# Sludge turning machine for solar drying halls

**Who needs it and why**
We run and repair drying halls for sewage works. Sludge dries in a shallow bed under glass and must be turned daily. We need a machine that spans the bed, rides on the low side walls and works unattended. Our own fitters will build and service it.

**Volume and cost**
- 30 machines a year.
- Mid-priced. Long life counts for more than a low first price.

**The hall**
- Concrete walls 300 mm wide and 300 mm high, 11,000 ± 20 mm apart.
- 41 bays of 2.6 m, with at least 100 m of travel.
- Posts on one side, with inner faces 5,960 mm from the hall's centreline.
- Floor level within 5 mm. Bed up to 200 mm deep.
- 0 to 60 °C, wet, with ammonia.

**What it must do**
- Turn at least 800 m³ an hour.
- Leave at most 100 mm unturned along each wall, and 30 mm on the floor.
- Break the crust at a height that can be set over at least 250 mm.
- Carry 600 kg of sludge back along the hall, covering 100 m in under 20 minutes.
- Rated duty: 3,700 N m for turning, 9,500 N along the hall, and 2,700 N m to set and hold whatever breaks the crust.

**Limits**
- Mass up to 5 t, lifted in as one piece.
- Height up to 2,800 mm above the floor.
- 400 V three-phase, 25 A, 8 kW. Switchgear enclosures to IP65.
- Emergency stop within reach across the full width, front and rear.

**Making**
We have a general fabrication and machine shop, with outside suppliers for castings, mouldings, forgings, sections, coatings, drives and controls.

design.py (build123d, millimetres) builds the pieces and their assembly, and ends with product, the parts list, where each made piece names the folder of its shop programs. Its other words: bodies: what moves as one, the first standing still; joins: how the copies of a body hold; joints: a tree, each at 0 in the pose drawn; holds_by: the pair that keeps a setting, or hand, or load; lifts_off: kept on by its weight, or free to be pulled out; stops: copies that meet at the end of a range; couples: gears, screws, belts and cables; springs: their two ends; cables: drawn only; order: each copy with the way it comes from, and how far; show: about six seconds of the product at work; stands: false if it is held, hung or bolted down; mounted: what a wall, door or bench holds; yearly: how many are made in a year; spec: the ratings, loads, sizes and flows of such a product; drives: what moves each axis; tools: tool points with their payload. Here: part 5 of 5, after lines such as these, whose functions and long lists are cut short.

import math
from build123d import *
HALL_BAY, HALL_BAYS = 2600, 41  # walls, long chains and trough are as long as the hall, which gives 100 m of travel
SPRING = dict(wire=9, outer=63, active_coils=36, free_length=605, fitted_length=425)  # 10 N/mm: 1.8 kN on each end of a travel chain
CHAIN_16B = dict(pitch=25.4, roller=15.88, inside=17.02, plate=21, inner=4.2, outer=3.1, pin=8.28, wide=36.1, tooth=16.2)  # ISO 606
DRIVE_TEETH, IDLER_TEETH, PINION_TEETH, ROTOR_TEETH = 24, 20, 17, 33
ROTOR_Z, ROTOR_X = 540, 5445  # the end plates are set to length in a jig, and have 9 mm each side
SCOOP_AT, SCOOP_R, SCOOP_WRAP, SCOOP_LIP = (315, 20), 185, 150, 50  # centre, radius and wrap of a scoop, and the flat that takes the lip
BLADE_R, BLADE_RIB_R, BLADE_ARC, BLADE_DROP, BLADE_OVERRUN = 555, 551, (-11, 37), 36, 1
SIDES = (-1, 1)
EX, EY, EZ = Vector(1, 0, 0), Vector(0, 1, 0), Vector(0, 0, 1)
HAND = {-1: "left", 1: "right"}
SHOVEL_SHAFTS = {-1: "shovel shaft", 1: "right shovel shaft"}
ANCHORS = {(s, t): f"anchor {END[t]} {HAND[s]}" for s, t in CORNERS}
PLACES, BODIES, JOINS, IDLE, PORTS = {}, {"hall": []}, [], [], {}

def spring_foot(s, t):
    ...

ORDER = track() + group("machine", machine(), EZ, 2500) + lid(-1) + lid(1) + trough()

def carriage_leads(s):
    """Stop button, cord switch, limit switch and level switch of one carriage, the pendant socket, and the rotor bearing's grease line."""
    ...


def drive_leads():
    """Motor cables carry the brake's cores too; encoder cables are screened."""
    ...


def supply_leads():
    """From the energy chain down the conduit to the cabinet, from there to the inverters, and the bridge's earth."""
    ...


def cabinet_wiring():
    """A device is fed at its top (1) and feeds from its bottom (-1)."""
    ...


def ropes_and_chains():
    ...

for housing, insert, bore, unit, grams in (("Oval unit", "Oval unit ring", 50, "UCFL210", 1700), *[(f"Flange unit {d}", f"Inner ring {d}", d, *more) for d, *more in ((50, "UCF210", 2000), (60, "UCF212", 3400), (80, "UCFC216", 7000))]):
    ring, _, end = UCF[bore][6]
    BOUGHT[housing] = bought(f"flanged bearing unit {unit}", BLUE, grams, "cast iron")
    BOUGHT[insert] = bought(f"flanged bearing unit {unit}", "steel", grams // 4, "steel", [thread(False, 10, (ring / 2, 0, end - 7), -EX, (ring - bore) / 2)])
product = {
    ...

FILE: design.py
    "springs": [{"copy": f"Anchor spring-{k}", "from": ["hall", list(spring_foot(s, t))], "to": [name, list(spring_foot(s, t) + t * EY * SPRING["fitted_length"])]} for k, ((s, t), name) in enumerate(ANCHORS.items(), 1)],
    "couples": [
        {"follows": "travel shaft", "drive": "travel", "ratio": round(360 / (DRIVE_TEETH * CHAIN_16B["pitch"]), 2), "between": ["Drive sprocket-1", "Omega loop-1"]},
        *[{"follows": f"idler {end} {HAND[s]}", "drive": "travel shaft", "ratio": -DRIVE_TEETH / IDLER_TEETH, "between": [f"Idler-{2 * k - 1 + n}", f"Drive sprocket-{k}"], "belt": f"Omega loop-{k}", "crossed": True}
          for k, s in enumerate(SIDES, 1) for n, end in enumerate(("front", "rear"))],
        *[{"follows": SHOVEL_SHAFTS[s], "drive": "shovel", "ratio": round(ROTOR_TEETH / PINION_TEETH, 3), "between": [f"Shovel pinion-{k}", f"Rotor sprocket-{k}"], "belt": f"Shovel chain-{k}"} for k, s in enumerate(SIDES, 1)],
        # One rope on each drum lifts the blade and the other holds it down; one turn of the drums is the whole stroke, though not quite evenly
        {"follows": "winch", "drive": "blade", "ratio": -10, "cable": True}],
    # At the joints, after gear motor and chain or rope: 1.5 kW at 115 mm/s, 5.5 kW at 13 rpm, 0.18 kW through a worm
    "drives": [{"joint": "travel", "by": ["Travel gear motor-1", "Travel output-1"], "rated": 9500, "peak": 14000, "speed": 115, "brake": True},
               {"joint": "shovel", "by": ["Shovel gear motor-1", "Shovel output-1"], "rated": 3700, "peak": 5500, "speed": 78, "brake": True},
               {"joint": "blade", "by": ["Blade gear motor-1", "Blade output-1"], "rated": 2700, "peak": 4000, "speed": 0.85, "brake": True}],
    "tools": [{"on": "Middle scoop-4", "at": [0, SCOOP_AT[0], ROTOR_Z + SCOOP_AT[1] - SCOOP_R], "payload_kg": 600}],
    # Rails: 400 V three-phase, 25 A, from the hall through the energy chain (5G4) to the main breaker, then through both safety contactors in series to
    # the three motor breakers; 24 V, 10 A, from the power supply, which has the control breaker before it and the control fuse behind it.
    # Earth: from the supply to the terminal strip and its rail, to the door, to the stud on the bridge (16 mm2), and in each motor's and inverter's cable.
    # Travel motor (3.3 A, 4.5 A peak) and its brake: inverter 1, 4G1.5 + 2 cores. Shovel motor (11 A, 17 A peak) and its brake: inverter 2, 4G2.5 + 2 cores.
    # Each inverter reads its motor's encoder (orange), is fed through a motor breaker (black), and has the bus (green) and safe torque off (grey).
    # Blade motor (0.6 A) and its brake: blade contactors and brake relay, 7G1, whose 24 V coils the controller drives; its encoder and the bed sensor go to the controller (orange).
    # Level and limit switches (orange): controller inputs; a limit switch bars only the way into its stop.
    # The controller sets the blade only while the shovel stands. Inverter 1 holds the pull to 9.5 kN but for short peaks, and to 6.6 kN while the blade is down.
    # Stop buttons and cord switches (black): two channels of the first safety relay, with the reset button. The mode key gives the second relay's two channels either to the
    # hall's light grid and door switches (automatic) or to the enabling pendant (black; set-up, at creep speed). The relays' outputs lie in series, and drop both safety
    # contactors and safe torque off, so that all three brakes close. The violet hybrid cable carries the bus and the hall's two guard channels.
    # Shovel, couplings and travel chains run open: the hall is their guard.
    "cables": supply_leads() + cabinet_wiring() + drive_leads() + carriage_leads(-1) + carriage_leads(1) + ropes_and_chains(),
    "order": ORDER,
    "show": [{"move": {"blade": -BLADE_DROP}, "seconds": 1},
             {"move": {"travel": 2000, "shovel": 720}, "seconds": 3, "steady": True},
             {"move": {"blade": 0}, "seconds": 0.8},
             {"move": {"travel": -12000}, "seconds": 2}],
    "stands": False,
    "mounted": [f"{name}-{k}" for name in ("Wall", "Hall post") for k in range(1, len(PLACES[name]) + 1)],
    "spec": {"grams": 4300000 + 1230000 * HALL_BAYS, "volts": 400, "watts": 8000, "ip": 65,
             "loads": [{"joint": "shovel", "newton_metres": 3700}, {"joint": "blade", "newton_metres": 2700}, {"joint": "travel", "newtons": 9500}]},
}
